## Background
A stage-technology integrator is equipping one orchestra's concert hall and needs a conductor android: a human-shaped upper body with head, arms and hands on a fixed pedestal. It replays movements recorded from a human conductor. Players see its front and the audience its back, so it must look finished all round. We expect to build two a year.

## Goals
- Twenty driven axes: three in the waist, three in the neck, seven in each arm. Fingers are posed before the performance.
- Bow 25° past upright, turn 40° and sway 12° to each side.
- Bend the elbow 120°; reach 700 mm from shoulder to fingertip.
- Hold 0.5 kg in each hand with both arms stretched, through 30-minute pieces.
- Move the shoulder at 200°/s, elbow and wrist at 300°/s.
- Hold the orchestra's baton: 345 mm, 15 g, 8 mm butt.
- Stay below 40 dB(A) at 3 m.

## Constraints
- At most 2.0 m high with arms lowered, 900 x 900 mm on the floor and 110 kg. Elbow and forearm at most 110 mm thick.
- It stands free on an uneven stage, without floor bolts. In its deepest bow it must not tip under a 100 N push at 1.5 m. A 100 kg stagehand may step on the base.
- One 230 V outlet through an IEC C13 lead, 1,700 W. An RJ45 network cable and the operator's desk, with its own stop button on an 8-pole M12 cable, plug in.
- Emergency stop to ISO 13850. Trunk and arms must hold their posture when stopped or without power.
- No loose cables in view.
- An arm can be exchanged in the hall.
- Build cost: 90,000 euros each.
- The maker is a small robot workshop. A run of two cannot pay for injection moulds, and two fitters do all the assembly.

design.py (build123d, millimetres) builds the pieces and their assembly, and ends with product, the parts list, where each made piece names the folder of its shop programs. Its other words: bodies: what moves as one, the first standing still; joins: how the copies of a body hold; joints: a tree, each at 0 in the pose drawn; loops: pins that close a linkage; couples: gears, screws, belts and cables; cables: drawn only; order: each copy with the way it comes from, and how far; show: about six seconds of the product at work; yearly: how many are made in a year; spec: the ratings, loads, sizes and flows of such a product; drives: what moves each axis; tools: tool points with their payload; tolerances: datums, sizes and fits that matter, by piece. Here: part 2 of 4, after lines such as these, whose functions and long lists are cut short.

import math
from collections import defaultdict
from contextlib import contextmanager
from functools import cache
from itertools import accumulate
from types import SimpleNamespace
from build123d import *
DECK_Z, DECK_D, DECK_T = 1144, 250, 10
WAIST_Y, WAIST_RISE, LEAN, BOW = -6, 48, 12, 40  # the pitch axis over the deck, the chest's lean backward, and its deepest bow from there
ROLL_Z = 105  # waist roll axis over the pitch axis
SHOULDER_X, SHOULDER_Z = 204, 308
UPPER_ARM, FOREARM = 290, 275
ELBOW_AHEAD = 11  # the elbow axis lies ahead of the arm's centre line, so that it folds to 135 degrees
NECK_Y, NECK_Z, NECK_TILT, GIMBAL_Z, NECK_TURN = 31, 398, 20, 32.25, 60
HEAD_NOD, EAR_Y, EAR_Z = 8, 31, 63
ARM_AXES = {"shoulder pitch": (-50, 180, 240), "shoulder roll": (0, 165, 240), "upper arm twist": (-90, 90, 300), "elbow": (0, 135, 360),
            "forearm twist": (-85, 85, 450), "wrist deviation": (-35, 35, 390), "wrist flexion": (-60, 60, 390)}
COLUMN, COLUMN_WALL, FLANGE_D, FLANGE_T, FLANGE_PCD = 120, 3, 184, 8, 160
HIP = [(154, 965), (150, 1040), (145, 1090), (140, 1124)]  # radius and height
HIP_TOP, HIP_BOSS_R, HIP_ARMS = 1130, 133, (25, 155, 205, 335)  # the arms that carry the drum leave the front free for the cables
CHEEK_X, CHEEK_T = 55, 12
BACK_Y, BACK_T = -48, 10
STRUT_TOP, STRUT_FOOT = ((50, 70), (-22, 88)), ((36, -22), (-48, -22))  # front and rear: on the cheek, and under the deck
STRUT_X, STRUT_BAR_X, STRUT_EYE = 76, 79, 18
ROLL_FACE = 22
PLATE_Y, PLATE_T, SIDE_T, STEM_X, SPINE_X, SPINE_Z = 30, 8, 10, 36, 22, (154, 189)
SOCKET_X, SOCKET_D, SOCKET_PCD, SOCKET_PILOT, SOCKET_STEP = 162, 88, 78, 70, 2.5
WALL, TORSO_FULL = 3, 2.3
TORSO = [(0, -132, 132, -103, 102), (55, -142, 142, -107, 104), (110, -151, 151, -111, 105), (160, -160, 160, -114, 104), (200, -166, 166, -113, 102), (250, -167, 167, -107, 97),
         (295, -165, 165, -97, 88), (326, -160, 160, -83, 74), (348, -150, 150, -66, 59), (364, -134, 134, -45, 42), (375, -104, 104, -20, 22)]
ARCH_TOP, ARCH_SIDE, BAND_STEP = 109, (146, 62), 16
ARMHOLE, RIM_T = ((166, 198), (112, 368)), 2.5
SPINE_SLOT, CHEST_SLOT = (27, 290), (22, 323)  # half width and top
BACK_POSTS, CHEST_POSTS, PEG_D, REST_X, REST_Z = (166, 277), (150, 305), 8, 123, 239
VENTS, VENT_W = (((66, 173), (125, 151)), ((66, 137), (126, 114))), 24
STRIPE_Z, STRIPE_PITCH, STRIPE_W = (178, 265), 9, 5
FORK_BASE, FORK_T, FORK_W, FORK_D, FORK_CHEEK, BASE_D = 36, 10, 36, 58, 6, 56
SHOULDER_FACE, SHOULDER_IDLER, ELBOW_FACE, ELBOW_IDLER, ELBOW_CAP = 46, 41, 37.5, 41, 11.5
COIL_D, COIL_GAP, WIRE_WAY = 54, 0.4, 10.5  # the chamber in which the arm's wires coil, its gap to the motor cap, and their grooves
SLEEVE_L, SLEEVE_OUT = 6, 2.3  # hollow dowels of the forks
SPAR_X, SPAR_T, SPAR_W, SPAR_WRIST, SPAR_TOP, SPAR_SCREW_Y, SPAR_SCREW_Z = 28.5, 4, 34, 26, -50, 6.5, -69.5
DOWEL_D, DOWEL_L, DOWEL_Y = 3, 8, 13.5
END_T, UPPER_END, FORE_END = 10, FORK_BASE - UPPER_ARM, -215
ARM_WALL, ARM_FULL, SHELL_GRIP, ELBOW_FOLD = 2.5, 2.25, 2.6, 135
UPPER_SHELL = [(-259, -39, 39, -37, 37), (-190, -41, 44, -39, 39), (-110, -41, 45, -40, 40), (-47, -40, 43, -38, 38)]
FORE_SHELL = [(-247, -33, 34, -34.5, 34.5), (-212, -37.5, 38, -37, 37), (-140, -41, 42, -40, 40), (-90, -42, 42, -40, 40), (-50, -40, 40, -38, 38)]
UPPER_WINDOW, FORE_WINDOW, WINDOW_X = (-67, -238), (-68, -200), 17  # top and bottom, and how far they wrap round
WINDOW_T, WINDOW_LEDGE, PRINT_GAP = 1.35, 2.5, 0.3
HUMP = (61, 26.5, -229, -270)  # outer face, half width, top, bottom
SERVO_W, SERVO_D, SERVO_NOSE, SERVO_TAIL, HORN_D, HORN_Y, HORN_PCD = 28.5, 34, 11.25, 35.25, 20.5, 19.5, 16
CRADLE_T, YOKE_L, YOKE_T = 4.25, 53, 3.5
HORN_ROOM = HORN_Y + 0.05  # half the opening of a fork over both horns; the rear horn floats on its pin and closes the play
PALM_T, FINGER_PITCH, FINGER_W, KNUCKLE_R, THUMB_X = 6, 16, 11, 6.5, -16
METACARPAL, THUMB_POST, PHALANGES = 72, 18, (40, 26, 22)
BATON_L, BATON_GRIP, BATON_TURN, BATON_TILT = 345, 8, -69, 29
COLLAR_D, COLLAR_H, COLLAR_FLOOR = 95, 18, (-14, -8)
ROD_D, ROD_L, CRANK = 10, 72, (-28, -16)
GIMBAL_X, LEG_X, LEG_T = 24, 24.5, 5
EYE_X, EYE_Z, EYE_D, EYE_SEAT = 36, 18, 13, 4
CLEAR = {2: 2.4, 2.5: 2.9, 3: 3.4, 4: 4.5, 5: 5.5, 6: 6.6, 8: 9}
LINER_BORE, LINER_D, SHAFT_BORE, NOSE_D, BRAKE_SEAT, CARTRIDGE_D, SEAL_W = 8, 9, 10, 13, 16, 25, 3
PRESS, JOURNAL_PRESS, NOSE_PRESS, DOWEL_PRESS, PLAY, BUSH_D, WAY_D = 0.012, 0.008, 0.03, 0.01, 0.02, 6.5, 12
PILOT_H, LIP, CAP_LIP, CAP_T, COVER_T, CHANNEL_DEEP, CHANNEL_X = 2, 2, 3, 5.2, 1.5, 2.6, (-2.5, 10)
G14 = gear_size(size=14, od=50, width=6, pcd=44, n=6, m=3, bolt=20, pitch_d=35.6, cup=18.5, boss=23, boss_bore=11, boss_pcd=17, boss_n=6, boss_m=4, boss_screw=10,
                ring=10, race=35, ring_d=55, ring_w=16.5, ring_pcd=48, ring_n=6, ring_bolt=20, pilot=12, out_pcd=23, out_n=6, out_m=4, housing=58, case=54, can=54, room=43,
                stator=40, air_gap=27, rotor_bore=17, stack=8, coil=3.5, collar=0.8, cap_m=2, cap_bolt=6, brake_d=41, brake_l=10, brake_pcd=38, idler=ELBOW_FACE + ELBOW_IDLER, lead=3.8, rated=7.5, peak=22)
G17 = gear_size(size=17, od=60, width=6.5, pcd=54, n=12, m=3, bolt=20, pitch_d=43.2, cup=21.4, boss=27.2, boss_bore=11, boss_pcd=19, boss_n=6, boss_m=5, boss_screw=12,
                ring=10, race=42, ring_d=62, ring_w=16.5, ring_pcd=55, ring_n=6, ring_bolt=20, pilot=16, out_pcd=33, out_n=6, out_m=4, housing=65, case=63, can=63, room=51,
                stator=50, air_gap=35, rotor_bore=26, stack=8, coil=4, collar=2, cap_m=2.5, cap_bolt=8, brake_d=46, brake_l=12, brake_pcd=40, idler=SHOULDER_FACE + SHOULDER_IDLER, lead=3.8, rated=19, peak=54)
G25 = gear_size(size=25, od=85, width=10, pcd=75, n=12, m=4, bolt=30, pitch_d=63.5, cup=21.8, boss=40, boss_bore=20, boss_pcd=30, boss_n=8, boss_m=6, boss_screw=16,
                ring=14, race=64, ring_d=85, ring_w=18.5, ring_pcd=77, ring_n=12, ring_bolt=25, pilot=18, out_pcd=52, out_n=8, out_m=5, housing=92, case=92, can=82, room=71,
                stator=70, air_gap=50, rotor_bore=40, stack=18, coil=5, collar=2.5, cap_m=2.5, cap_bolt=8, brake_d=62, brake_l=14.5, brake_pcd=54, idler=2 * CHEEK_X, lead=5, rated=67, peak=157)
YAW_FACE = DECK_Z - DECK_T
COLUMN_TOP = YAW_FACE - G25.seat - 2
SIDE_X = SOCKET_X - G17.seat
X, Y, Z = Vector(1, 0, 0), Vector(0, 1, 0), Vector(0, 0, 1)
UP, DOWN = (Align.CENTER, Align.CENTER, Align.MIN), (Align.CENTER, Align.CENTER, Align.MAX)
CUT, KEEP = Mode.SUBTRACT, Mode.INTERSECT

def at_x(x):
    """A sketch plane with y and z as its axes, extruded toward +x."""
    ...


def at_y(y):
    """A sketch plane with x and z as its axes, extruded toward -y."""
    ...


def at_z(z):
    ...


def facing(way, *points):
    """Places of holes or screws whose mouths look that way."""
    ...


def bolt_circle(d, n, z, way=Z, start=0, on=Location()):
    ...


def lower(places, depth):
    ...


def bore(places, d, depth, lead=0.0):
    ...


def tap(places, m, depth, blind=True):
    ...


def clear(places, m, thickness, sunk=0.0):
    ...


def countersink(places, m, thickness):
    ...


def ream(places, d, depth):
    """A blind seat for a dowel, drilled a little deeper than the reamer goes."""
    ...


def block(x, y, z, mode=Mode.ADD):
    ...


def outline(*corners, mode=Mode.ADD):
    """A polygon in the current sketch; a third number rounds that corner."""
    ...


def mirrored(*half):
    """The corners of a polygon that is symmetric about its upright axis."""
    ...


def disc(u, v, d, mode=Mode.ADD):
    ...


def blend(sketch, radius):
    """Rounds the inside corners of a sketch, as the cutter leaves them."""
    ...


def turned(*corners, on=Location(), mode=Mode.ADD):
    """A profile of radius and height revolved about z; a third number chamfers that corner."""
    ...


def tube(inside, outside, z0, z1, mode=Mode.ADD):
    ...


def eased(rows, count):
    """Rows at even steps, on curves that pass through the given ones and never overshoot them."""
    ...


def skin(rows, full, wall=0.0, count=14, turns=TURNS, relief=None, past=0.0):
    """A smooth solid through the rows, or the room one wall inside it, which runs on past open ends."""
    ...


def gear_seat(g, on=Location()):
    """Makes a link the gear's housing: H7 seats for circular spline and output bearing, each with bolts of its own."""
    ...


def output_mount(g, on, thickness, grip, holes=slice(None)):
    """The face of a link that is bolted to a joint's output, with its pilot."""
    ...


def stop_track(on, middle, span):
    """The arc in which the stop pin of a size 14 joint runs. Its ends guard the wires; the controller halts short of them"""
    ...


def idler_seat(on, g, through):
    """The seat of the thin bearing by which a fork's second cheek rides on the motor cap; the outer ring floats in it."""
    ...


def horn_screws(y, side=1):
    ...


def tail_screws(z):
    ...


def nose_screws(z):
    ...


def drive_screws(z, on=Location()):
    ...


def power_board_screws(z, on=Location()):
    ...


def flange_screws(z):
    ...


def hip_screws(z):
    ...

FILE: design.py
def make_hip_drum():
    lip, top = DECK_D / 2 + 2, HIP[-1][0]
    with BuildPart() as drum:
        with BuildSketch(Plane.XZ):
            with BuildLine():
                side = Spline(*HIP)
                inner = Spline(*((r - WALL, z) for r, z in HIP))
                RadiusArc(side @ 1, (top - 6, HIP_TOP), -6.5)
                Polyline((top - 6, HIP_TOP), (lip, HIP_TOP), (lip, HIP_TOP - WALL), (top - 6, HIP_TOP - WALL), inner @ 1)
                Line(side @ 0, inner @ 0)
            make_face()
        revolve(axis=Axis.Z)
        with BuildSketch(Plane.XZ.offset(-7)):
            outline((lip, COLUMN_TOP), (top + 3, COLUMN_TOP), (top + 0.5, COLUMN_TOP + 16), (lip, COLUMN_TOP + 16))
        boss = extrude(amount=14, mode=Mode.PRIVATE)
        add([Rot(0, 0, angle) * boss for angle in HIP_ARMS])
        bore(hip_screws(COLUMN_TOP), 7, 12)
    return drum.part


def make_threaded_insert():
    with BuildPart() as insert:
        tube(6, 7, -10, 0)
    return insert.part


# ================================================================ waist
YAW_JOINT = Pos(0, 0, YAW_FACE) * Rot(180, 0, 0)
PITCH_JOINT = Pos(CHEEK_X, 0, 0) * Rot(0, -90, 0)
ROLL_JOINT = Pos(0, ROLL_FACE, ROLL_Z) * Rot(90, 0, 0)
FOOT_T = 10
YAW_STOP = Pos(0, -70, COLUMN_TOP + FLANGE_T)  # the strut bars meet it six degrees past the range
FOOT_SCREWS = facing(Z, *((x, y, FOOT_T - WAIST_RISE) for x in (27, 45) for y in (-55, 55)))
ON_DECK = Pos(0, WAIST_Y, DECK_Z + WAIST_RISE)
BAR_Y, DECK_WAY = sum(y for y, _ in STRUT_FOOT) / 2, (-8, 54)
BELLY = (53.5, 62, 77, 90)  # half width, rear edge, front, and the radius of its hood about the pitch axis
BELLY_SCREWS = facing(Z, (-30, 68, DECK_Z + 3), (30, 68, DECK_Z + 3))
SINK = (78, 18, 60, 18)  # width, bottom, top, depth
SINK_SCREWS = facing(Y, (-33, BACK_Y, 23), (33, BACK_Y, 23))
WAIST_DRIVE = Location(Plane((0, BACK_Y - BACK_T, 45), x_dir=X, z_dir=Y))


def bar_screws(side, z):
    return facing(Z, *((side * (STRUT_BAR_X - 6), BAR_Y + y, z) for y in (-20, 20)))


def back_screws(side, x):
    return facing(side * X, *((side * x, BACK_Y - BACK_T / 2, z) for z in (0, 48)))


def roll_screws(side, x):
    return facing(side * X, *((side * x, y, ROLL_Z + z) for y in (-6, 12) for z in (-18, 18)))


def make_yaw_housing():
    g, rim = G25, G25.seat + 2
    with BuildPart() as housing:
        turned((0, 1), (g.housing / 2 + 2, 1, 0.6), (g.housing / 2 + 2, rim - FLANGE_T), (FLANGE_D / 2, rim - FLANGE_T, 0.6), (FLANGE_D / 2, rim, 0.6), (0, rim))
        gear_seat(g)
        clear(flange_screws(rim), 8, FLANGE_T)
        tap(facing(-Z, (YAW_JOINT.inverse() * YAW_STOP).position), 6, FLANGE_T, blind=False)
    return housing.part


def make_yaw_stop():
    with BuildPart() as stop:
        Cylinder(12.5, 20, align=UP)
        clear(facing(Z, (0, 0, 20)), 6, 20, 7)
    return stop.part


def make_deck():
    with BuildPart() as deck:
        with BuildSketch(at_z(YAW_FACE)):
            Circle(DECK_D / 2)
            with Locations(*((side * (STRUT_BAR_X + 8), y + 4) for side in (-1, 1) for y, _ in STRUT_FOOT)):
                SlotOverall(36, 22, rotation=90, mode=CUT)
            with Locations(DECK_WAY):
                SlotOverall(38, 21, mode=CUT)  # way for the cables
        extrude(amount=DECK_T)
        output_mount(G25, YAW_JOINT, DECK_T, 4.5)
        tap([ON_DECK * p for p in lower(FOOT_SCREWS, FOOT_T)], 6, DECK_T, blind=False)
        tap(lower(BELLY_SCREWS, 3), 4, DECK_T, blind=False)
        clear(bar_screws(1, DECK_Z) + bar_screws(-1, DECK_Z), 4, DECK_T, 4.5)
    return deck.part


def make_strut_bar():
    half, z = STRUT_FOOT[0][0] - BAR_Y, STRUT_FOOT[0][1] + DECK_T
    with BuildPart() as bar:
        with BuildSketch(at_x(-12)):
            outline(*mirrored((half + 7, 0), (half + 7, z - 7, 6.9), (0, z - 7)))
        extrude(amount=12)
        tap(facing(X, (0, -half, z), (0, half, z)), 5, 12, blind=False)
        tap(facing(Z, (-6, -20, 0), (-6, 20, 0)), 4, 9)
    return bar.part


def make_pitch_housing():
    g, x1 = G25, CHEEK_X - 1
    with BuildPart() as housing:
        with BuildSketch(at_x(x1 - g.seat - 1)) as shape:
            Circle(g.housing / 2)
            outline(*mirrored((63, -WAIST_RISE), (63, FOOT_T - WAIST_RISE, 2), (0, FOOT_T - WAIST_RISE)))
            outline(*mirrored((38, FOOT_T - WAIST_RISE), (38, -20), (0, -20)))
            blend(shape, 6.5)
        extrude(amount=g.seat + 1)
        gear_seat(g, PITCH_JOINT)
        clear(FOOT_SCREWS, 6, FOOT_T, 5)
    return housing.part


def waist_cheek(side):
    x0, (front, rear) = CHEEK_X if side > 0 else -CHEEK_X - CHEEK_T, STRUT_TOP
    with BuildPart() as cheek:
        with BuildSketch(at_x(x0)):
            outline((-64, -18, 3), (-30, -36, 20), (38, -36, 30), (40, 40, 20), (front[0] + 14, front[1] - 4, 8), (front[0] + 2, front[1] + 12, 8), (21, 92, 12), (21, 132, 5), (-18, 132, 8), (-36, 96, 20), (-64, 66, 10))
            with Locations((-8, 58)):
                SlotOverall(48, 20, mode=CUT)
        extrude(amount=CHEEK_T)
        if side > 0:
            output_mount(G25, PITCH_JOINT, CHEEK_T, 6)
        else:
            idler_seat(PITCH_JOINT, G25, CHEEK_T)
        outside = CHEEK_X + CHEEK_T
        clear(back_screws(side, outside), 4, CHEEK_T)
        clear(roll_screws(side, outside), 6, CHEEK_T, 6.5)
        tap(facing(side * X, *((side * outside, y, z) for y, z in STRUT_TOP)), 5, CHEEK_T, blind=False)
    return cheek.part


def make_waist_cheek_right():
    return waist_cheek(1)


def make_waist_cheek_left():
    return waist_cheek(-1)


def make_waist_back():
    with BuildPart() as back:
        with BuildSketch(at_y(BACK_Y)):
            outline(*mirrored((CHEEK_X, -12), (CHEEK_X, 60), (36.5, 60), (36.5, 30, 3.5), (0, 30)))
            with Locations((-28, 4)):
                SlotOverall(20, 15, rotation=90, mode=CUT)
        extrude(amount=BACK_T)
        with BuildSketch(at_y(BACK_Y - BACK_T)):
            outline(*mirrored((0, -8), (43, -8, 6.5), (43, 17, 6.5), (8, 17, 3.5), (8, 0, 4), (0, 0)))
        extrude(amount=-4, mode=CUT)
        clear(SINK_SCREWS, 3, BACK_T, 3.5)
        for side in (1, -1):
            tap(back_screws(side, CHEEK_X), 4, 9.2)
    return back.part


def make_heat_sink():
    width, low, high, depth = SINK
    face = BACK_Y - BACK_T
    with BuildPart() as sink:
        block((-width / 2, width / 2), (face - depth, face), (low, high))
        with Locations((0, face - depth, (low + high) / 2)):
            with Locations(*((0, 0, 4.5 * k) for k in range(-4, 5))):
                Box(width, 16, 3, mode=CUT)
        tap(lower(SINK_SCREWS, BACK_T), 3, 7)
        tap(drive_screws(0, WAIST_DRIVE), 2.5, 7)
    return sink.part


def make_roll_housing():
    g = G25
    with BuildPart() as housing:
        with BuildSketch(at_y(ROLL_FACE - 1)) as shape:
            disc(0, ROLL_Z, g.housing)
            half = CHEEK_X - 0.05  # it drops between the cheeks, led in by its lower corners
            outline(*mirrored((half - 1, ROLL_Z - 25), (half, ROLL_Z - 23), (half, ROLL_Z + 25), (0, ROLL_Z + 25)))
            blend(shape, 8.5)
        extrude(amount=g.seat + 1)
        gear_seat(g, ROLL_JOINT)
        for side in (1, -1):
            tap(roll_screws(side, half), 6, 12.2)
    return housing.part


def make_strut_sleeve():
    with BuildPart() as sleeve:
        turned((0, -9), (8.5, -9, 2), (8.5, -94, 1), (4.55, -94), (4.55, -91), (6, -91), (6, -11), (0, -11))
        add(strut_eye())
    return sleeve.part


def make_strut_rod():
    with BuildPart() as rod:
        turned((0, -9), (4.5, -9, 1), (4.5, -87), (5.95, -87), (5.95, -90), (0, -90))
        add(strut_eye())
    return rod.part


@cache
def strut_eye():
    with BuildPart() as eye:
        Cylinder(7, 5, rotation=(0, 90, 0))
        block((-2.5, 2.5), (-2.5, 2.5), (-9.5, -5))
        Sphere(5.55, mode=CUT)
    return eye.part


def make_strut_ball():
    with BuildPart() as ball:
        Sphere(5.5)
        Cylinder(3.7, STRUT_EYE)
        Cylinder(2.55, STRUT_EYE, mode=CUT)
    return ball.part


def make_belly_cover():
    half, rear, front, hood = BELLY

    def body(wall, floor):
        with BuildPart() as solid:
            with BuildSketch(at_z(DECK_Z + floor)):
                outline(*mirrored((half - wall, rear - wall), (half - wall, front - wall, 8 - wall), (0, front - wall)))
            extrude(amount=WAIST_RISE + hood)
            with BuildSketch(at_x(-60)):
                disc(WAIST_Y, DECK_Z + WAIST_RISE, 2 * (hood - wall))
                outline((0, DECK_Z), (hood, DECK_Z), (hood, DECK_Z + WAIST_RISE + 10), (0, DECK_Z + WAIST_RISE + 10))
            extrude(amount=120, mode=KEEP)
            with BuildSketch(at_y(100)):
                outline(*mirrored((half + 20 - wall, DECK_Z), (half - 25 - wall, DECK_Z + 120), (0, DECK_Z + 120)))
            extrude(amount=100, mode=KEEP)
        return solid.part

    with BuildPart() as cover:
        add(body(0, 0))
        add(body(WALL, 3), mode=CUT)
        for z in (38, 78):  # seams
            with BuildSketch(at_z(DECK_Z + z)):
                outline(*mirrored((half + 1, rear), (half + 1, front + 1), (0, front + 1)))
                outline(*mirrored((half - 1, rear), (half - 1, front - 1, 7), (0, front - 1)), mode=CUT)
            extrude(amount=1.5, mode=CUT)
        split(bisect_by=Plane(ON_DECK * Rot(LEAN - BOW - 90, 0, 0)).offset(PLATE_Y + PLATE_T + 2))  # room for the chest in a full bow
        clear(BELLY_SCREWS, 4, 3)
        bore(facing(Z, *((p.position.X, p.position.Y, DECK_Z + WAIST_RISE + hood) for p in BELLY_SCREWS)), 8, hood)  # ways for the driver
    return cover.part


# ================================================================ chest frame
PLATE_OUT = PLATE_Y + PLATE_T
PEG_TIP, WING_Z = PLATE_OUT + 8, (220, 262)
NECK = Pos(0, NECK_Y, NECK_Z) * Rot(-NECK_TILT, 0, 0)
NECK_JOINT = Pos(0, 0, COLLAR_FLOOR[0]) * Rot(180, 0, 0)
NECK_CHEEK_T = 6
CHEST_DRIVES = {side: Location(Plane((side * 78, -PLATE_OUT, 240), x_dir=X, z_dir=-Y)) for side in (1, -1)}
NECK_DRIVE = Location(Plane((-78, PLATE_OUT, 240), x_dir=X, z_dir=Y))
NECK_SUPPLY = Location(Plane((66, PLATE_Y, 236), x_dir=X, z_dir=-Y))
POWER_PLACE = Location(Plane((66, PLATE_OUT, 234), x_dir=X, z_dir=Y))


def frame_screws(side, y):
    """Through the front or the back plate, into the two side plates and the two neck cheeks."""
    return (facing(side * Y, *((s * (SIDE_X - SIDE_T / 2), side * y, z) for s in (-1, 1) for z in (WING_Z[0] + 8, WING_Z[1] - 8))),
            facing(side * Y, *((s * (SPAR_X + NECK_CHEEK_T / 2), side * y, z) for s in (-1, 1) for z in (302, 322))))


def post_screws(side, y):
    return facing(side * Y, *((0, side * y, z) for z in (CHEST_POSTS if side > 0 else BACK_POSTS)))


def spine_screws(side, y):
    return facing(side * Y, *((x, y, z) for x in (-13, 13) for z in (SPINE_Z[0] + 7, SPINE_Z[1] - 7)))


def ring_screws(side, x):
    return facing(side * X, (side * x, 0, -52))


def chest_plate(side):
    with BuildPart() as plate:
        with BuildSketch(at_y(PLATE_OUT if side > 0 else -PLATE_Y)):
            stem = ((STEM_X, ROLL_Z - STEM_X, STEM_X - 0.1), (STEM_X, SPINE_Z[1] + 6, 6.5)) if side > 0 else ((SPINE_X, SPINE_Z[0], 5), (SPINE_X + 2, SPINE_Z[1] - 4, 15))
            outline(*mirrored(*stem, (SIDE_X, WING_Z[0] - (12 if side > 0 else 0), 3), (SIDE_X, WING_Z[1], 3), (42, WING_Z[1], 12), (42, 330, 5), (26, 330, 3), (18, 315, 12), (0, 315)))
            with Locations((0, 225)):
                RectangleRounded(36, 70, 12, mode=CUT)
        extrude(amount=PLATE_T)
        wide, narrow = frame_screws(side, PLATE_OUT)
        clear(wide, 5, PLATE_T)
        clear(narrow, 3, PLATE_T)
        if side > 0:
            with BuildSketch(at_y(PLATE_Y)):  # the stem is twice as thick, from the roll output to the top of the spine block
                outline(*mirrored(stem[0], (STEM_X, SPINE_Z[1]), (0, SPINE_Z[1])))
            extrude(amount=PLATE_Y - ROLL_FACE)
            output_mount(G25, ROLL_JOINT, PLATE_OUT - ROLL_FACE, 10)
            clear(spine_screws(side, PLATE_OUT), 5, PLATE_OUT - ROLL_FACE, PLATE_Y - ROLL_FACE)
            tap(power_board_screws(0, POWER_PLACE), 3, PLATE_T, blind=False)
            tap(drive_screws(0, NECK_SUPPLY), 2.5, PLATE_T, blind=False)
        else:
            clear(spine_screws(side, -PLATE_OUT), 5, PLATE_T)
        tap(post_screws(side, PLATE_OUT), 4, PLATE_OUT - ROLL_FACE, blind=False)
        for place in [NECK_DRIVE] if side > 0 else CHEST_DRIVES.values():
            tap(drive_screws(0, place), 2.5, PLATE_T, blind=False)
    return plate.part


def make_chest_plate_front():
    return chest_plate(1)


def make_chest_plate_back():
    return chest_plate(-1)


def make_spine_block():
    """It closes the frame's box just above the roll gear, so that the back plate shares every bow and beat."""
    with BuildPart() as spine:
        with BuildSketch(at_z(SPINE_Z[0])):
            outline(*mirrored((SPINE_X, -PLATE_Y, 2), (SPINE_X, ROLL_FACE, 2), (0, ROLL_FACE)))
            with Locations((0, (ROLL_FACE - PLATE_Y) / 2)):
                RectangleRounded(2 * SPINE_X - 14, 20, 8, mode=CUT)
        extrude(amount=SPINE_Z[1] - SPINE_Z[0])
        tap(spine_screws(1, ROLL_FACE) + spine_screws(-1, -PLATE_Y), 5, 9.3)
    return spine.part


def make_chest_side():
    """Built about the shoulder's pitch axis, with its outer face on x = 0."""
    low = WING_Z[0] - SHOULDER_Z
    with BuildPart() as plate:
        with BuildSketch(at_x(-SIDE_T)) as shape:
            Circle(SOCKET_D / 2 + 1)
            outline(*mirrored((PLATE_Y, low), (PLATE_Y, 0), (0, 0)))
            blend(shape, 6)
        extrude(amount=SIDE_T)
        bore(facing(X, (0, 0, 0)), SOCKET_PILOT, SIDE_T, lead=0.4)
        tap(bolt_circle(SOCKET_PCD, 6, 0, on=Rot(0, 90, 0), start=30), 4, SIDE_T, blind=False)
        for side in (1, -1):
            tap(facing(side * Y, *((-SIDE_T / 2, side * PLATE_Y, z - SHOULDER_Z) for z in (WING_Z[0] + 8, WING_Z[1] - 8))), 5, 9.3)
    return plate.part


def make_neck_cheek():
    on_neck = [(NECK * Pos(0, y, z)).position for y, z in ((13, -58), (13, -22), (-13, -22), (-13, -58))]
    with BuildPart() as cheek:
        with BuildSketch(at_x(-NECK_CHEEK_T / 2)):
            outline((-PLATE_Y, 295), (PLATE_Y, 295), (PLATE_Y, 330), *((p.Y, p.Z, 6) for p in on_neck), (-PLATE_Y, 330))
        extrude(amount=NECK_CHEEK_T)
        tap([NECK * p for p in ring_screws(1, NECK_CHEEK_T / 2)], 3, NECK_CHEEK_T, blind=False)
        for side in (1, -1):  # countersunk on both faces, so that it serves either side
            countersink([NECK * p for p in spar_screws(side, NECK_CHEEK_T / 2, COLLAR_FLOOR[0] - TWIST_SCREW_Z)], 4, NECK_CHEEK_T)
            tap(facing(side * Y, (0, side * PLATE_Y, 302), (0, side * PLATE_Y, 322)), 3, 9)
    return cheek.part


# ================================================================ shoulder and elbow; +x is the arm's outer side
SOCKET_JOINT = Pos(SOCKET_X - SHOULDER_X, 0, 0) * Rot(0, -90, 0)
SHOULDER_JOINT = Pos(0, SHOULDER_FACE, 0) * Rot(90, 0, 0)
TWIST_JOINT = Pos(0, 0, -FORK_BASE - FORK_T) * Rot(180, 0, 0)
ELBOW_JOINT = Pos(ELBOW_FACE, 0, 0) * Rot(0, -90, 0)
BASE_WAY = Pos(0, 0, -FORK_BASE - 2)
SHOULDER_FOOT_T, SOCKET_GRIP, FOOT_WAY, STOP_TURN = 9, 22, 30, 60
TWIST_SCREW_Z, FORK_GRIP = -SPAR_SCREW_Z - FORK_BASE - FORK_T, FORK_CHEEK - 1
SHOULDER_OUTPUT = SOCKET_JOINT * Rot(0, 0, 90)
ELBOW_WAY, WRIST_WAY = facing(Z, (-11, -2, END_T / 2), (-4, 0, FORE_END + END_T))  # for the cables
ARM_DRIVE = Location(Plane((-SPAR_X, 0, -165), x_dir=Z, z_dir=X))
ARM_SUPPLY = Rot(0, 0, 180) * ARM_DRIVE


def fork_screws(way, distance, ahead=0):
    across = Z.cross(way)
    return facing(way, *(way * distance + across * k + Vector(0, ahead, -FORK_BASE - FORK_T / 2) for k in (-12, 0, 12)))


def spar_screws(side, x, z):
    return facing(side * X, *((side * x, y, z) for y in (-SPAR_SCREW_Y, SPAR_SCREW_Y)))


def spar_dowels(side, x, z):
    return facing(side * X, *((side * x, y, z) for y in (-DOWEL_Y, DOWEL_Y)))


def spar_seats(z, dowelled=True):
    """In both flanks of a link's end: the screws clamp the spar, and the dowels carry its moment."""
    for side in (1, -1):
        tap(spar_screws(side, SPAR_X, z), 4, 7.1)
        if dowelled:
            ream(spar_dowels(side, SPAR_X, z), DOWEL_D - DOWEL_PRESS, DOWEL_L - SPAR_T + 0.2)


def cheek_foot(way, inner_face, m, ahead=0):
    """Three screws hold a cheek to the fork's base; hollow dowels round the outer two carry the torque."""
    clear(fork_screws(way, inner_face + FORK_CHEEK, ahead), m, FORK_CHEEK, FORK_CHEEK - FORK_GRIP)
    ream([p * Rot(180, 0, 0) for p in fork_screws(way, inner_face, ahead)[::2]], m + 2 + PLAY, SLEEVE_OUT + 0.2)


def coil_chamber(plane, way, g, ahead=0):
    """A rim on the idler cheek, in which the arm's wires lie round the motor cap like a clock spring; they leave by its notch, toward the fork's base"""
    with BuildSketch(plane) as rim:
        Circle(FORK_D / 2)
        Circle(COIL_D / 2, mode=CUT)
        with Locations((0.75 * ahead, -FORK_D / 2)):
            Rectangle(13, 16, mode=CUT)
    extrude(rim.sketch, amount=g.idler - g.floor - COIL_GAP, dir=way)


def elbow_screws(z, ahead=0):
    return facing(Z, *((x, y + ahead, z) for x in (10.3, 17.6) for y in (-9, 9)))


def shoulder_stops(on=Location()):
    """Two screw heads that the shoulder housing meets past the ends of its range"""
    return [bolt_circle(SOCKET_PCD, 1, SOCKET_STEP, -Z, 270 + turn, on)[0] for turn in (-14, 14)]


def socket_screws(z, on=Location()):
    """With these out, the arm and its pitch joint draw out of the chest as one."""
    return bolt_circle(SOCKET_PCD, 6, z, -Z, 270, on)

def make_socket_housing():
    g = G17
    with BuildPart() as housing:
        turned((0, 1), (g.ring_d / 2 + 3, 1), (g.ring_d / 2 + 3, SOCKET_STEP), (SOCKET_D / 2, SOCKET_STEP, 0.6), (SOCKET_D / 2, g.seat), (SOCKET_PILOT / 2 - 0.01, g.seat), (SOCKET_PILOT / 2 - 0.01, g.seat + 2, 0.4), (0, g.seat + 2))
        gear_seat(g)
        clear(socket_screws(SOCKET_STEP), 4, g.seat - SOCKET_STEP, g.seat - SOCKET_STEP - SOCKET_GRIP)
        tap(shoulder_stops(), 5, 9.3)
    return housing.part


def make_shoulder_housing():
    g, foot, half = G17, SOCKET_X - SHOULDER_X, 22
    with BuildPart() as housing:
        with BuildSketch(at_y(SHOULDER_FACE - 1)) as shape:
            Circle(g.housing / 2)
            outline((foot, -half), (0, -half), (0, half), (foot, half))
            blend(shape, 8.5)
        extrude(amount=g.seat + 1)
        with BuildSketch(at_x(foot)):
            outline((-23, -half, half - 0.1), (half, -half), (half, half), (-23, half, half - 0.1))
        extrude(amount=SHOULDER_FOOT_T)
        gear_seat(g, SHOULDER_JOINT)
        output_mount(g, SHOULDER_OUTPUT, SHOULDER_FOOT_T, 4, slice(1, None))
        with BuildSketch(at_x(foot - PILOT_H)):  # way for the wires, from the pitch joint's bore toward the roll motor's cap
            SlotCenterPoint((-20 * math.cos(math.radians(FOOT_WAY)), 20 * math.sin(math.radians(FOOT_WAY))), (0, 0), 7.4)
        extrude(amount=PILOT_H + SHOULDER_FOOT_T, mode=CUT)
    return housing.part


def cheek_outline(sketch, d, ahead=0):
    Circle(d / 2)
    outline((-FORK_W / 2, 0), (ahead - FORK_W / 2, -FORK_BASE), (ahead - FORK_W / 2, -FORK_BASE - FORK_T), (ahead + FORK_W / 2, -FORK_BASE - FORK_T), (ahead + FORK_W / 2, -FORK_BASE), (FORK_W / 2, 0)) if ahead else \
        outline(*mirrored((FORK_W / 2, -FORK_BASE - FORK_T), (FORK_W / 2, 0), (0, 0)))
    blend(sketch, 5.5)


def cheek_holes(way, outer_face):
    bore(facing(way, *(p.position + 9 * Z for p in fork_screws(way, outer_face))), 2.4, FORK_CHEEK)


def make_shoulder_cheek_front():
    t = FORK_CHEEK
    with BuildPart() as cheek:
        with BuildSketch(at_y(SHOULDER_FACE + t)) as shape:
            cheek_outline(shape, FORK_D)
        extrude(amount=t)
        turned((0, t), (12, t), (12, t + 2), (9, t + 5), (0, t + 5), on=SHOULDER_JOINT * Rot(180, 0, 0))
        output_mount(G17, SHOULDER_JOINT, t, 4)
        cheek_foot(Y, SHOULDER_FACE, 4)
        cheek_holes(Y, SHOULDER_FACE + t)
    return cheek.part


def make_shoulder_cheek_back():
    t = FORK_CHEEK
    with BuildPart() as cheek:
        with BuildSketch(at_y(-SHOULDER_IDLER)) as shape:
            cheek_outline(shape, FORK_D)
        extrude(amount=t)
        coil_chamber(at_y(-SHOULDER_IDLER), Y, G17)
        turned((0, t), (22, t), (22, t + 3, 1.5), (16, t + 3), (16, t + 5, 1.5), (0, t + 5), on=SHOULDER_JOINT * Pos(0, 0, G17.idler))
        idler_seat(SHOULDER_JOINT, G17, t)
        cheek_foot(-Y, SHOULDER_IDLER, 4)
        cheek_holes(-Y, SHOULDER_IDLER + t)
    return cheek.part


def fork_base(near, far, m, axis, track):
    """The bar between a fork's cheeks, along y, with the twist joint's output under it; the idler cheek is the near one, at -y."""
    ends = fork_screws(Y, far), fork_screws(-Y, near)
    with BuildPart() as base:
        with BuildSketch(at_z(-FORK_BASE - FORK_T)) as shape:
            Circle(BASE_D / 2)
            outline(*mirrored((FORK_W / 2, -near), (FORK_W / 2, far), (0, far)))
            blend(shape, 5.5)
        extrude(amount=FORK_T)
        output_mount(G14, TWIST_JOINT, FORK_T, 4)
        stop_track(TWIST_JOINT, track, 2 * ARM_AXES[axis][1])
        for screws in ends:
            tap(screws, m, 12.2)
            ream(screws[::2], m + 2 - DOWEL_PRESS, SLEEVE_L - SLEEVE_OUT)
            clear(screws[1:2], m, SLEEVE_L - SLEEVE_OUT)
        with BuildSketch(at_z(-FORK_BASE)):  # the wires are bedded in this groove, and go down the twist joint's bore
            SlotCenterPoint((0, -near), (0, 0), WIRE_WAY)
        extrude(amount=-2, mode=CUT)
        bore([BASE_WAY], LINER_D, FORK_T)
    return base.part


def make_shoulder_base():
    return fork_base(SHOULDER_IDLER, SHOULDER_FACE, 4, "upper arm twist", 0)


def make_elbow_base():
    return fork_base(ELBOW_IDLER, ELBOW_FACE, 3, "forearm twist", STOP_TURN - 90)


def make_twist_housing():
    g = G14
    with BuildPart() as housing:
        with BuildSketch(at_z(1)):
            Circle(33.5)
            Rectangle(2 * SPAR_X, g.housing + 1, mode=KEEP)
        extrude(amount=g.seat + 1)
        gear_seat(g)
        spar_seats(TWIST_SCREW_Z)
    return housing.part


def shell_screws(end, side, x):
    return facing(side * X, (side * x, 0, SPAR_TOP - (6 if side > 0 else 28)), (side * x, 0, end + END_T / 2))


def spar(end, width):
    """As wide as it can be all along, for stiffness; where it narrows to the wrist it needs no dowels."""
    outside, low = SPAR_X + SPAR_T, end + END_T / 2
    taper = ((SPAR_W / 2, end + 70, 40),) if width < SPAR_W else ()
    with BuildPart() as bar:
        with BuildSketch(at_x(SPAR_X)):
            outline(*mirrored((width / 2, end - 1, 3), *taper, (SPAR_W / 2, SPAR_TOP, 3), (0, SPAR_TOP)))
        extrude(amount=SPAR_T)
        countersink(spar_screws(1, outside, SPAR_SCREW_Z) + spar_screws(1, outside, low), 4, SPAR_T)
        with BuildSketch(at_x(SPAR_X)):  # a hole and a slot for each pair of dowels
            for z in (SPAR_SCREW_Z,) if taper else (SPAR_SCREW_Z, low):
                disc(-DOWEL_Y, z, DOWEL_D + PLAY)
                with Locations((DOWEL_Y, z)):
                    SlotCenterToCenter(0.8, DOWEL_D + PLAY)
        extrude(amount=SPAR_T, mode=CUT)
        tap(shell_screws(end, 1, outside) + [Rot(0, 0, 180) * shell_screws(end, -1, outside)[0]] + drive_screws(0, ARM_SUPPLY), 2.5, SPAR_T, blind=False)
    return bar.part


def make_upper_spar():
    return spar(UPPER_END, SPAR_W)


def make_forearm_spar():
    return spar(FORE_END, SPAR_WRIST)


def make_elbow_plate():
    """Flat on both faces, so that turned over it serves the left arm."""
    with BuildPart() as plate:
        with BuildSketch(at_z(-END_T / 2)):
            Circle(33.5)
            outline((-SPAR_X, -30), (SPAR_X, -30), (SPAR_X, 23.3), (-SPAR_X, 23.3), mode=KEEP)
        extrude(amount=END_T)
        bore([ELBOW_WAY], WAY_D, END_T)
        clear(elbow_screws(END_T / 2, ELBOW_AHEAD), 4, END_T)
        spar_seats(0)
    return plate.part


def make_elbow_housing():
    g = G14
    with BuildPart() as housing:
        with BuildSketch(at_x(ELBOW_FACE - g.seat - 2)) as shape:
            Circle(g.housing / 2)
            outline(*mirrored((13.5, 0), (13.5, FORK_BASE), (0, FORK_BASE)))
            blend(shape, 6.5)
        extrude(amount=g.seat + 1)
        block((SPAR_X - 2, ELBOW_FACE), (-20, 20), (FORK_BASE - 6.2, FORK_BASE), CUT)  # room for the spar and the shell
        gear_seat(g, ELBOW_JOINT)
        tap(elbow_screws(FORK_BASE), 4, 7.2)
    return housing.part


def elbow_cheek(side, outer):
    ahead, t = -side * ELBOW_AHEAD, FORK_CHEEK
    with BuildPart() as cheek:
        with BuildSketch(at_x(ELBOW_FACE if outer else -ELBOW_IDLER - t)) as shape:
            cheek_outline(shape, FORK_D, ahead)
        extrude(amount=t)
        if outer:
            turned((0, t), (24, t), (18.5, ELBOW_CAP), (0, ELBOW_CAP), on=ELBOW_JOINT * Rot(180, 0, 0))
            output_mount(G14, ELBOW_JOINT, ELBOW_CAP, 6)
            stop_track(ELBOW_JOINT, side * (ELBOW_FOLD / 2 - STOP_TURN), ELBOW_FOLD)
            cheek_foot(X, ELBOW_FACE, 3, ahead)
        else:
            coil_chamber(at_x(-ELBOW_IDLER), X, G14, ahead)
            idler_seat(ELBOW_JOINT, G14, t)
            cheek_foot(-X, ELBOW_IDLER, 3, ahead)
    return cheek.part


def make_elbow_cap_right():
    return elbow_cheek(1, True)


def make_elbow_cap_left():
    return elbow_cheek(-1, True)


def make_elbow_cheek_right():
    return elbow_cheek(1, False)


def make_elbow_cheek_left():
    return elbow_cheek(-1, False)


# ================================================================ wrist and hand, measured from the wrist's centre
HORN_X = SERVO_W / 2 + CRADLE_T
SIDE_SERVO = Pos(HORN_X + HORN_Y, 0, 0) * Rot(0, 0, 90)
PALM_Z = -YOKE_L - PALM_T
YOKE_SCREWS = facing(Z, (0, -13.6, 6 - YOKE_L), (0, 13.6, 6 - YOKE_L))
COVER_SCREWS = facing(-Z, (9, -9, PALM_Z - 3), (9, 9, PALM_Z - 3))
FINGER_ROOTS = [(0, k * FINGER_PITCH) for k in (1.5, 0.5, -0.5, -1.5)]


def make_wrist_carrier():
    """Built in the forearm's frame."""
    foot, top = SERVO_TAIL - FOREARM, FORE_END + END_T
    with BuildPart() as carrier:
        with BuildSketch(at_y(12)):
            outline((-SPAR_X, top), (-SPAR_X, FORE_END), (17, FORE_END, 4.5), (17, foot, 3), (52, foot), (52, foot + 6, 2), (24, foot + 6, 4.5), (24, FORE_END - 7, 6.5), (SPAR_X, FORE_END - 2), (SPAR_X, top))
        extrude(amount=24)
        clear([Pos(0, 0, -FOREARM) * SIDE_SERVO * p for p in tail_screws(SERVO_TAIL + 6)], 2.5, 6, 2.5)
        bore([WRIST_WAY], WAY_D, END_T)
        spar_seats(FORE_END + END_T / 2, dowelled=False)
    return carrier.part


def make_wrist_cradle():
    with BuildPart() as cradle:
        with BuildSketch(at_y(14)):
            outline((HORN_X, 11), (SERVO_W / 2, 11), (SERVO_W / 2, -SERVO_NOSE, 3.1), (-8, -SERVO_NOSE), (-8, -SERVO_NOSE - 3.5), (HORN_X, -SERVO_NOSE - 3.5, 3))
        extrude(amount=28)
        clear([SIDE_SERVO * p for p in horn_screws(HORN_Y + CRADLE_T)], 2, CRADLE_T, 2.25)
        clear(nose_screws(-SERVO_NOSE - 3.5), 2.5, 3.5)
    return cradle.part


def make_wrist_yoke():
    out = HORN_Y + YOKE_T
    with BuildPart() as yoke:
        with BuildSketch(at_y(out)) as shape:
            Circle(10.5)
            outline(*mirrored((6, -YOKE_L), (6, 0), (0, 0)))
            blend(shape, 6.5)
        extrude(amount=2 * out)
        with BuildSketch(at_x(-11)):
            outline(*mirrored((HORN_ROOM, 11), (HORN_ROOM, 6 - YOKE_L, 3.1), (0, 6 - YOKE_L)))
        extrude(amount=22, mode=CUT)
        for side in (1, -1):
            clear(horn_screws(out, side), 2, YOKE_T)
            bore(facing(side * Y, *((0, side * out, z) for z in (-18, -25, -32))), 3.5, YOKE_T)
        clear(YOKE_SCREWS, 3, 6)
    return yoke.part


def make_palm_plate():
    with BuildPart() as plate:
        with BuildSketch(at_z(PALM_Z)):
            outline((11.1, -12, 3), (11.1, 12, 3), (4.5, 30, 2), (THUMB_X - 6, 30, 5), (THUMB_X - 6, -30, 5), (4.5, -30, 2))
        extrude(amount=PALM_T)
        roots = FINGER_ROOTS + [(THUMB_X, y) for y in (-1.5 * FINGER_PITCH, 0, 1.5 * FINGER_PITCH)]
        clear(facing(Z, *((x, y, -YOKE_L) for x, y in roots)), 3, PALM_T, 3.2)
        tap(lower(YOKE_SCREWS, 6), 3, PALM_T, blind=False)
        tap(lower(COVER_SCREWS, 3), 2, PALM_T, blind=False)
    return plate.part


def finger_link(length, root, tip):
    """Hangs along -z from its pivot. Neighbours lap by half their width; a screw squeezes the lap."""
    w, r = FINGER_W / 2, KNUCKLE_R
    with BuildPart() as link:
        with BuildSketch(at_y(w)) as shape:
            outline(*mirrored((4, 0), (4, -length, 3.9) if tip else (4, -length), (0, -length)))
            if not root:
                Circle(r)
            if not tip:
                disc(0, -length, 2 * r)
            blend(shape, 3.1)
        extrude(amount=FINGER_W)
        if root:
            tap(facing(Z, (0, 0, 0)), 3, 6)
        else:
            block((-r, r), (-w, 0), (-r - 1, r), CUT)
            clear(facing(Y, (0, w, 0)), 3, w, 2.5)
        if not tip:
            block((-r, r), (0, w), (-length - r, r + 1 - length), CUT)
            tap(facing(Y, (0, 0, -length)), 3, w, blind=False)
    return link.part


def make_metacarpal():
    return finger_link(METACARPAL, True, False)


def make_thumb_post():
    return finger_link(THUMB_POST, True, False)


def make_proximal_phalanx():
    return finger_link(PHALANGES[0], False, False)


def make_middle_phalanx():
    return finger_link(PHALANGES[1], False, False)


def make_fingertip():
    return finger_link(PHALANGES[2], False, True)


def make_baton_clamp():
    w, r = FINGER_W / 2, KNUCKLE_R
    with BuildPart() as clamp:
        with BuildSketch(at_y(7)):
            outline(*mirrored((r, r, 6), (r, -30), (0, -30)))
        extrude(amount=14)
        block((-r, r), (-7, 0), (-r - 1, r), CUT)
        clear(facing(Y, (0, 7, 0)), 3, 7, 4)
        bore(facing(-Z, (0, 0, -30)), BATON_GRIP, 16, lead=0.4)
        tap(facing(Y, (0, 7, -23)), 3, 4, blind=False)
    return clamp.part


def make_baton():
    with BuildPart() as baton:
        turned((0, 0), (BATON_GRIP / 2 - 0.02, 0), (BATON_GRIP / 2 - 0.02, -17), (9, -40), (8, -55), (3, -80), (1.2, -BATON_L), (0, -BATON_L))
    return baton.part


# ================================================================ neck, measured from the gimbal's centre
FOOT_Z = (COLLAR_FLOOR[1], GIMBAL_Z - SERVO_TAIL)
NECK_FOOT_SCREWS = facing(Z, (-30, 0, FOOT_Z[1]), (30, 0, FOOT_Z[1]))
COLLAR_WAY = facing(Z, (0, 36, COLLAR_FLOOR[1]))  # for the cable
ROLL_SERVO = Rot(0, 180, 0)
PITCH_SERVO = Pos(0, 0, ROD_L) * Rot(0, 0, 90)
BRIDGE_Z = ROD_L + SERVO_TAIL
HEAD_POST_Y = 14


def bridge_screws(side, x):
    return facing(side * X, *((side * x, y, BRIDGE_Z + 3.5) for y in (-10, 10)))


def head_screw(side, end, x):
    return facing(side * X, (side * x, EAR_Y + end * HEAD_POST_Y, EAR_Z))


def make_collar():
    low, floor = COLLAR_FLOOR
    r = COLLAR_D / 2
    with BuildPart() as collar:
        turned((0, low), (r - 3, low), (r - 3, -COLLAR_H), (r, -COLLAR_H, 0.6), (r, 0, 1), (r - 4, 0), (r - 4, floor), (0, floor))
        output_mount(G14, NECK_JOINT, floor - low, 2)
        tap(lower(NECK_FOOT_SCREWS, FOOT_Z[1] - floor), 3, floor - low, blind=False)
        stop_track(NECK_JOINT, 0, 2 * NECK_TURN)
        bore(COLLAR_WAY, BUSH_D, floor - low)
    return collar.part


def make_neck_foot():
    with BuildPart() as foot:
        with BuildSketch(at_z(FOOT_Z[0])):
            RectangleRounded(70, 24, 6)
        extrude(amount=FOOT_Z[1] - FOOT_Z[0])
        clear([Pos(0, 0, GIMBAL_Z) * ROLL_SERVO * p for p in tail_screws(GIMBAL_Z - FOOT_Z[0])], 2.5, 5, 2.7)
        clear(NECK_FOOT_SCREWS, 3, 5)
    return foot.part


def pivot_places(side, x):
    return facing(side * X, (side * x, 0, 0)), facing(side * X, (side * x, *CRANK))


def make_neck_gimbal():
    out = HORN_Y + 4.5
    with BuildPart() as gimbal:
        with BuildSketch(at_x(-GIMBAL_X)) as shape:
            outline((-out, -9), (out, -9, 2), (out, 9, 2), (-out, 9, 2))
            outline((-HORN_ROOM, -9), (-HORN_ROOM, CRANK[1] - 5, 2), (CRANK[0] - 5, CRANK[1] - 5, 4), (CRANK[0] - 5, CRANK[1] + 5, 4), (-out, CRANK[1] + 5), (-out, -9))
        extrude(amount=2 * GIMBAL_X)
        with BuildSketch(at_z(-25)):
            RectangleRounded(2 * GIMBAL_X - 9.4, 2 * HORN_ROOM, 3.1)
        extrude(amount=40, mode=CUT)
        for side in (1, -1):
            clear(horn_screws(out, side), 2, 4.5, 1.5)
            pivot, pin = pivot_places(side, GIMBAL_X)
            tap(pivot, 3, 4.7, blind=False)
            tap(pin, 3, 6)
    return gimbal.part


def make_neck_crank():
    """Built about the pitch servo's axis, along x."""
    with BuildPart() as crank:
        with BuildSketch(at_x(-GIMBAL_X)) as shape:
            Circle(10.5)
            add(SlotCenterToCenter(math.hypot(*CRANK), 12, mode=Mode.PRIVATE).moved(Pos(CRANK[0] / 2, CRANK[1] / 2) * Rot(0, 0, math.degrees(math.atan2(CRANK[1], CRANK[0])))))
            blend(shape, 6.5)
        extrude(amount=2 * GIMBAL_X)
        with BuildSketch(at_z(-25)):
            outline(*mirrored((HORN_ROOM, 12), (HORN_ROOM, -22, 3.1), (0, -22)))
        extrude(amount=40, mode=CUT)
        for side in (1, -1):
            clear([Rot(0, 0, 90) * p for p in horn_screws(GIMBAL_X, side)], 2, GIMBAL_X - HORN_Y, 2.2)
            tap(pivot_places(side, GIMBAL_X)[1], 3, 6)
    return crank.part


def make_neck_rod():
    with BuildPart() as rod:
        turned((0, -5), (ROD_D / 2, -5), (ROD_D / 2, ROD_L + 5), (0, ROD_L + 5))
        for z in (0, ROD_L):
            for side in (1, -1):
                with Locations((side * 5.5, 0, z)):
                    Box(2, ROD_D, 12, mode=CUT)
        bore(facing(X, (5, 0, 0), (5, 0, ROD_L)), 4.02, ROD_D)
    return rod.part


def make_head_leg():
    top, ear = BRIDGE_Z + 7, EAR_Y + HEAD_POST_Y + 7
    with BuildPart() as leg:
        with BuildSketch(at_x(0)):
            outline((-8, -8, 7.9), (8, -8, 7.9), (10, 40, 12), (ear, EAR_Z - 8, 6), (ear, EAR_Z + 8, 6), (15, 85, 12), (15, top, 3), (-15, top, 3), (-15, 85, 12), (-8, 60, 12))
        extrude(amount=LEG_T)
        bore(facing(X, (LEG_T, 0, 0)), 4.02, LEG_T)
        clear(bridge_screws(1, LEG_T), 3, LEG_T)
        tap(head_screw(1, 1, LEG_T) + head_screw(1, -1, LEG_T), 3, LEG_T, blind=False)
    return leg.part


def make_head_bridge():
    with BuildPart() as bridge:
        block((-LEG_X, LEG_X), (-15, 15), (BRIDGE_Z, BRIDGE_Z + 7))
        clear([PITCH_SERVO * p for p in tail_screws(SERVO_TAIL + 7)], 2.5, 7, 3.5)
        for side in (1, -1):
            tap(bridge_screws(side, LEG_X), 3, 7)
    return bridge.part


# ================================================================ chest shells, measured from the waist's pitch axis
@cache
def torso_skin(wall):
    return skin(TORSO, TORSO_FULL, wall, 22)


@cache
def torso_layer(outer, inner):
    return torso_skin(outer) - torso_skin(inner)


def torso_depth(side, z):
    """How far the chest or the back stands from the middle at that height."""
    rows = eased(TORSO, 200)
    return abs(min(rows, key=lambda r: abs(r[0] - z))[4 if side > 0 else 3])


def arch(drop, far):
    """A sketch of all that lies between the ribcage's arch, lowered by drop, and a far level."""
    x, z = ARCH_SIDE
    radius = (x * x + (ARCH_TOP - z) ** 2) / (2 * (ARCH_TOP - z))
    end = ARCH_TOP - drop - radius + math.sqrt(radius ** 2 - 180 ** 2)
    with BuildSketch() as shape:
        with BuildLine():
            ThreePointArc((-180, end), (0, ARCH_TOP - drop), (180, end))
            Polyline((180, end), (180, far), (-180, far), (-180, end))
        make_face()
    return shape.sketch


def through(sketch, side):
    """A sketch of x and z carried from the middle out through the chest or the back."""
    return extrude(at_y(0) * sketch, amount=140, dir=side * Y, mode=Mode.PRIVATE)


def armhole_plane(out, side=1):
    (x0, z0), (x1, z1) = ARMHOLE
    return Plane((side * x0, 0, z0), x_dir=Y, z_dir=(side * (z1 - z0), 0, x0 - x1)).offset(out)


def centre_slot(side):
    half, top = CHEST_SLOT if side > 0 else SPINE_SLOT
    with BuildSketch() as slot:
        outline(*mirrored((70, ARCH_TOP - 40), (70, ARCH_TOP - 13), (half, ARCH_TOP + 2, 20), (half, top, half - (8 if side > 0 else 2)), (0, top)))
    return slot.sketch


def vent(k, side, width):
    (x0, z0), (x1, z1) = VENTS[k]
    with BuildSketch() as slot:
        with Locations((side * (x0 + x1) / 2, (z0 + z1) / 2)):
            SlotCenterToCenter(math.hypot(x1 - x0, z1 - z0), width, rotation=side * math.degrees(math.atan2(z1 - z0, x1 - x0)))
    return slot.sketch


def post_floors(side):
    """The mouths of the two posts by which a shell is screwed to the frame, sunk behind the insert."""
    return [Location(Plane((0, side * (torso_depth(side, z + 8) - 8), z), z_dir=side * Y)) for z in (CHEST_POSTS if side > 0 else BACK_POSTS)]


def torso_shell(side):
    half = (CHEST_SLOT if side > 0 else SPINE_SLOT)[0]
    floors = post_floors(side)
    bridges = [Pos(p.position - side * 2 * Y) * Box(2 * half, 4, 12) for p in floors]
    lugs = [Pos(p.position + Vector(s * (half + 3), side * 8, 0)) * Box(6, 24, 12) for p in floors for s in (-1, 1)]
    rests = [p * Cylinder(4, 60, align=UP) for p in facing(side * Y, *((s * REST_X, side * PLATE_OUT, REST_Z) for s in (-1, 1)))]  # they stand on the frame's wings
    with BuildPart() as shell:
        add(torso_skin(0))
        add(torso_skin(WALL).cut(*lugs, *rests), mode=CUT)
        split(bisect_by=Plane((0, 0.25 * side, 0), z_dir=side * Y))
        add(through(arch(0, -20), side), mode=CUT)
        add(through(centre_slot(side), side), mode=CUT)
        for s in (1, -1):
            split(bisect_by=armhole_plane(-RIM_T, s), keep=Keep.BOTTOM)
        with BuildSketch(Plane(NECK).offset(-75)):
            Circle(COLLAR_D / 2)
            if side > 0:
                outline(*mirrored((COLLAR_D / 2, -40), (COLLAR_D / 2, 0), (0, 0)))
        extrude(amount=80, mode=CUT)
        if side < 0:
            for k in (0, 1):
                for s in (-1, 1):
                    add(through(vent(k, s, VENT_W), side), mode=CUT)
        add(bridges)
        for p in floors:
            length = abs(p.position.Y) - PLATE_OUT
            with Locations(p):
                Cylinder(5.9, length, align=DOWN)
            bore([p], CLEAR[4], length)
            bore([p], PEG_D, length - 4)
    return shell.part


def make_chest_shell():
    return torso_shell(1)


def make_back_shell():
    return torso_shell(-1)


def stripes(width):
    low, high = STRIPE_Z
    with BuildSketch() as slots:
        with Locations(*((k * STRIPE_PITCH, (low + high) / 2) for k in (-1, 0, 1))):
            SlotOverall(high - low, width, rotation=90)
    return slots.sketch


def centre_insert(side):
    """Its two pegs slide into the shell's posts, where their magnets hold on the heads of the screws."""
    tips = post_screws(side, PEG_TIP)
    pegs = [p * Cylinder(PEG_D / 2 - 0.45, 100, align=UP) for p in tips]
    with BuildPart() as insert:
        add(torso_skin(1.5))
        add(torso_skin(4.5).cut(*pegs), mode=CUT)
        add(through(offset(centre_slot(side), -0.4, mode=Mode.PRIVATE) - arch(-0.4, -20), side), mode=KEEP)
        add(through(stripes(STRIPE_W) if side < 0 else Pos(0, 12) * stripes(4), side), mode=CUT)
        bore([p * Rot(180, 0, 0) for p in tips], 5.1, 2)
    return insert.part


def make_cover_magnet():
    with BuildPart() as magnet:
        Cylinder(2.5, 2, align=UP)
    return magnet.part


def make_chest_insert():
    return centre_insert(1)


def make_spine_insert():
    return centre_insert(-1)


def make_light_guide():
    """Three bars that show through the spine insert, on one web behind it."""
    web = through(Pos(0, sum(STRIPE_Z) / 2) * RectangleRounded(28, STRIPE_Z[1] - STRIPE_Z[0] + 3, 3), -1)
    between = web - through(stripes(STRIPE_W - 0.5), -1)
    with BuildPart() as guide:
        add(torso_layer(1.2, 6.5))
        add(web, mode=KEEP)
        add(between - torso_skin(4.6), mode=CUT)
    return guide.part


def make_led_strip():
    band = through(Pos(0, sum(STRIPE_Z) / 2) * Rectangle(10, 84), -1)  # it lies on the light guide's web
    with BuildPart() as strip:
        add(torso_layer(6.5, 8))
        add(band, mode=KEEP)
    return strip.part


def vent_rim(k, side):
    """It is glued by its flange to the inside of the back shell."""
    flange = through(vent(k, side, VENT_W + 5) - vent(k, side, VENT_W - 8), -1)
    hidden = through(vent(k, side, VENT_W + 7) - vent(k, side, VENT_W - 2 * PRINT_GAP), -1)
    with BuildPart() as rim:
        add(torso_layer(0.8, 6.5))
        add(flange, mode=KEEP)
        add(hidden - torso_skin(WALL + 0.05), mode=CUT)
    return rim.part


def make_vent_rim_upper_right():
    return vent_rim(0, 1)


def make_vent_rim_upper_left():
    return vent_rim(0, -1)


def make_vent_rim_lower_right():
    return vent_rim(1, 1)


def make_vent_rim_lower_left():
    return vent_rim(1, -1)


def waist_band(side):
    """Three steps under the ribcage, each set further in than the one above."""
    with BuildPart() as band:
        for k, (outer, inner) in enumerate(((1.5, 8), (6, 12.5), (10.5, 14))):
            step = arch(k * BAND_STEP, -20) - arch((k + 1) * BAND_STEP, -30)
            add(torso_layer(outer, inner) & through(step, side))
        split(bisect_by=Plane((0, 0.25 * side, 0), z_dir=side * Y))
    return band.part


def make_waist_band_front():
    return waist_band(1)


def make_waist_band_back():
    return waist_band(-1)


def armhole_rim(side):
    with BuildPart() as rim:
        add(torso_skin(0))
        split(bisect_by=armhole_plane(0), keep=Keep.BOTTOM)
        split(bisect_by=armhole_plane(0.2 - RIM_T))
        bore(facing(X, (SOCKET_X + 20, 0, SHOULDER_Z)), SOCKET_D + 8, 100)
    return rim.part if side > 0 else mirror(rim.part, Plane.YZ)


def make_armhole_rim_right():
    return armhole_rim(1)


def make_armhole_rim_left():
    return armhole_rim(-1)


def make_shoulder_socket():
    on, r = Pos(0, 0, SHOULDER_Z) * Rot(0, 90, 0), SOCKET_D / 2
    with BuildPart() as socket:
        turned((0, 105), (r + 10, 105), (r + 3.5, SOCKET_X - 1), (0, SOCKET_X - 1), on=on)
        with BuildSketch(at_x(110)):
            outline(*mirrored((0, 205, 22), (r + 2, SHOULDER_Z - 22), (0, SHOULDER_Z - 22)))
        extrude(amount=SOCKET_X - 112)
        split(bisect_by=armhole_plane(0))
        turned((0, 100), (r + 5, 100), (r + 0.15, SOCKET_X - 12), (r + 0.15, SOCKET_X + 2), (0, SOCKET_X + 2), on=on, mode=CUT)
    return socket.part


def make_neck_ring():
    r, outside = COLLAR_D / 2 - 1.5, SPAR_X + NECK_CHEEK_T
    with BuildPart() as ring:
        tube(2 * r - 5, 2 * r, -59, -COLLAR_H - 1)
        for side in (1, -1):
            with Locations(*ring_screws(side, r - 1)):
                Cylinder(5, r - 1 - outside, align=DOWN)
            clear(ring_screws(side, r + 1), 3, r + 1 - outside, r - 6 - outside)
    return ring.part


# ================================================================ arm shells
@cache
def arm_skin(fore, wall):
    return skin(FORE_SHELL if fore else UPPER_SHELL, ARM_FULL, wall, 8, past=bool(wall))


def elbow_relief(fore):
    """The plane that takes the front corner off a shell, so that the elbow can fold"""
    way, elbow = (-1, 0) if fore else (1, -UPPER_ARM)
    return Plane((0, ELBOW_AHEAD - 3.5, elbow), z_dir=(0, -1, way * math.tan(math.radians(90 - ELBOW_FOLD / 2))))


def window_prism(fore, gap):
    top, bottom = FORE_WINDOW if fore else UPPER_WINDOW
    with BuildPart() as prism:
        with BuildSketch(at_y(50)):
            outline((WINDOW_X + gap, bottom + gap, 9 - gap), (60, bottom + gap), (60, top - gap), (WINDOW_X + gap, top - gap, 9 - gap))
        extrude(amount=100)
        split(bisect_by=elbow_relief(fore).offset(6 + gap))
    return prism.part


def hump(wall):
    x, half, top, bottom = HUMP
    with BuildPart() as box:
        with BuildSketch(at_z(bottom - wall)):
            outline((20 - wall, wall - half), (x - wall, wall - half, 13 - wall), (x - wall, half - wall, 13 - wall), (20 - wall, half - wall))
        extrude(amount=top - bottom)
        fillet(box.edges().group_by(Axis.Z)[-1].filter_by(lambda e: e.center().X > 21), 9 - wall)
    return box.part


@cache
def arm_shell(fore, side):
    """The inner (-1) or outer (1) half for the right arm."""
    end, spar_face = FORE_END if fore else UPPER_END, SPAR_X + SPAR_T
    screws = shell_screws(end, side, spar_face + 20)
    bosses = [p * Cylinder(4, 20, align=DOWN) for p in screws]
    with BuildPart() as shell:
        add(arm_skin(fore, 0))
        if fore and side > 0:
            add(hump(0))
            add(hump(ARM_WALL), mode=CUT)
        add(arm_skin(fore, ARM_WALL).cut(*bosses), mode=CUT)
        split(bisect_by=Plane((2 + 0.25 * side, 0, 0), z_dir=side * X))
        split(bisect_by=elbow_relief(fore))
        if not fore:
            split(bisect_by=Plane((45, 0, -47), z_dir=(0.09, 0, -1)))
        if side > 0:
            add(window_prism(fore, 0), mode=CUT)
            add(window_prism(fore, -WINDOW_LEDGE) - arm_skin(fore, WINDOW_T + 0.05), mode=CUT)
        clear(screws, 2.5, 20, 20 - SHELL_GRIP)
    return shell.part


def make_upper_arm_shell_outer_right():
    return arm_shell(False, 1)


def make_upper_arm_shell_inner_right():
    return arm_shell(False, -1)


def make_forearm_shell_outer_right():
    return arm_shell(True, 1)


def make_forearm_shell_inner_right():
    return arm_shell(True, -1)


def make_upper_arm_shell_outer_left():
    return mirror(arm_shell(False, 1), Plane.XZ)


def make_upper_arm_shell_inner_left():
    return mirror(arm_shell(False, -1), Plane.XZ)


def make_forearm_shell_outer_left():
    return mirror(arm_shell(True, 1), Plane.XZ)


def make_forearm_shell_inner_left():
    return mirror(arm_shell(True, -1), Plane.XZ)


@cache
def window(fore):
    with BuildPart() as pane:
        add(arm_skin(fore, 0))
        add(arm_skin(fore, WINDOW_T), mode=CUT)
        add(window_prism(fore, PRINT_GAP - WINDOW_LEDGE), mode=KEEP)
    return pane.part


def make_upper_arm_window_right():
    return window(False)


def make_forearm_window_right():
    return window(True)


def make_upper_arm_window_left():
    return mirror(window(False), Plane.XZ)


def make_forearm_window_left():
    return mirror(window(True), Plane.XZ)


def make_hand_cover():
    def section_at(z, half, crown, wall):
        with BuildSketch(at_z(z)) as shape:
            with BuildLine():
                ThreePointArc((9 - wall, wall - half), (crown - wall, 0), (9 - wall, half - wall))
                Polyline((9 - wall, half - wall), (6.9 - wall, half - wall), (6.9 - wall, wall - half), (9 - wall, wall - half))
            make_face()
        return shape.sketch

    rows = ((PALM_Z, 29, 15), (-90, 35, 22), (-125, 37, 16))
    with BuildPart() as cover:
        loft([section_at(*row, 0) for row in rows])
        loft([section_at(z - (3 if k == 0 else 1), half, crown, 2) for k, (z, half, crown) in enumerate(rows)], mode=CUT)
        clear(COVER_SCREWS, 2, 3)
    return cover.part


# ================================================================ head, measured from the middle between the ears
def swell(x, z, x0, z0, width, height):
    return math.exp(-((abs(x) - x0) / width) ** 2 - ((z - z0) / height) ** 2)


def eye_sockets(x, z):
    return -9 * swell(x, z, EYE_X - 3, EYE_Z, 21, 13)
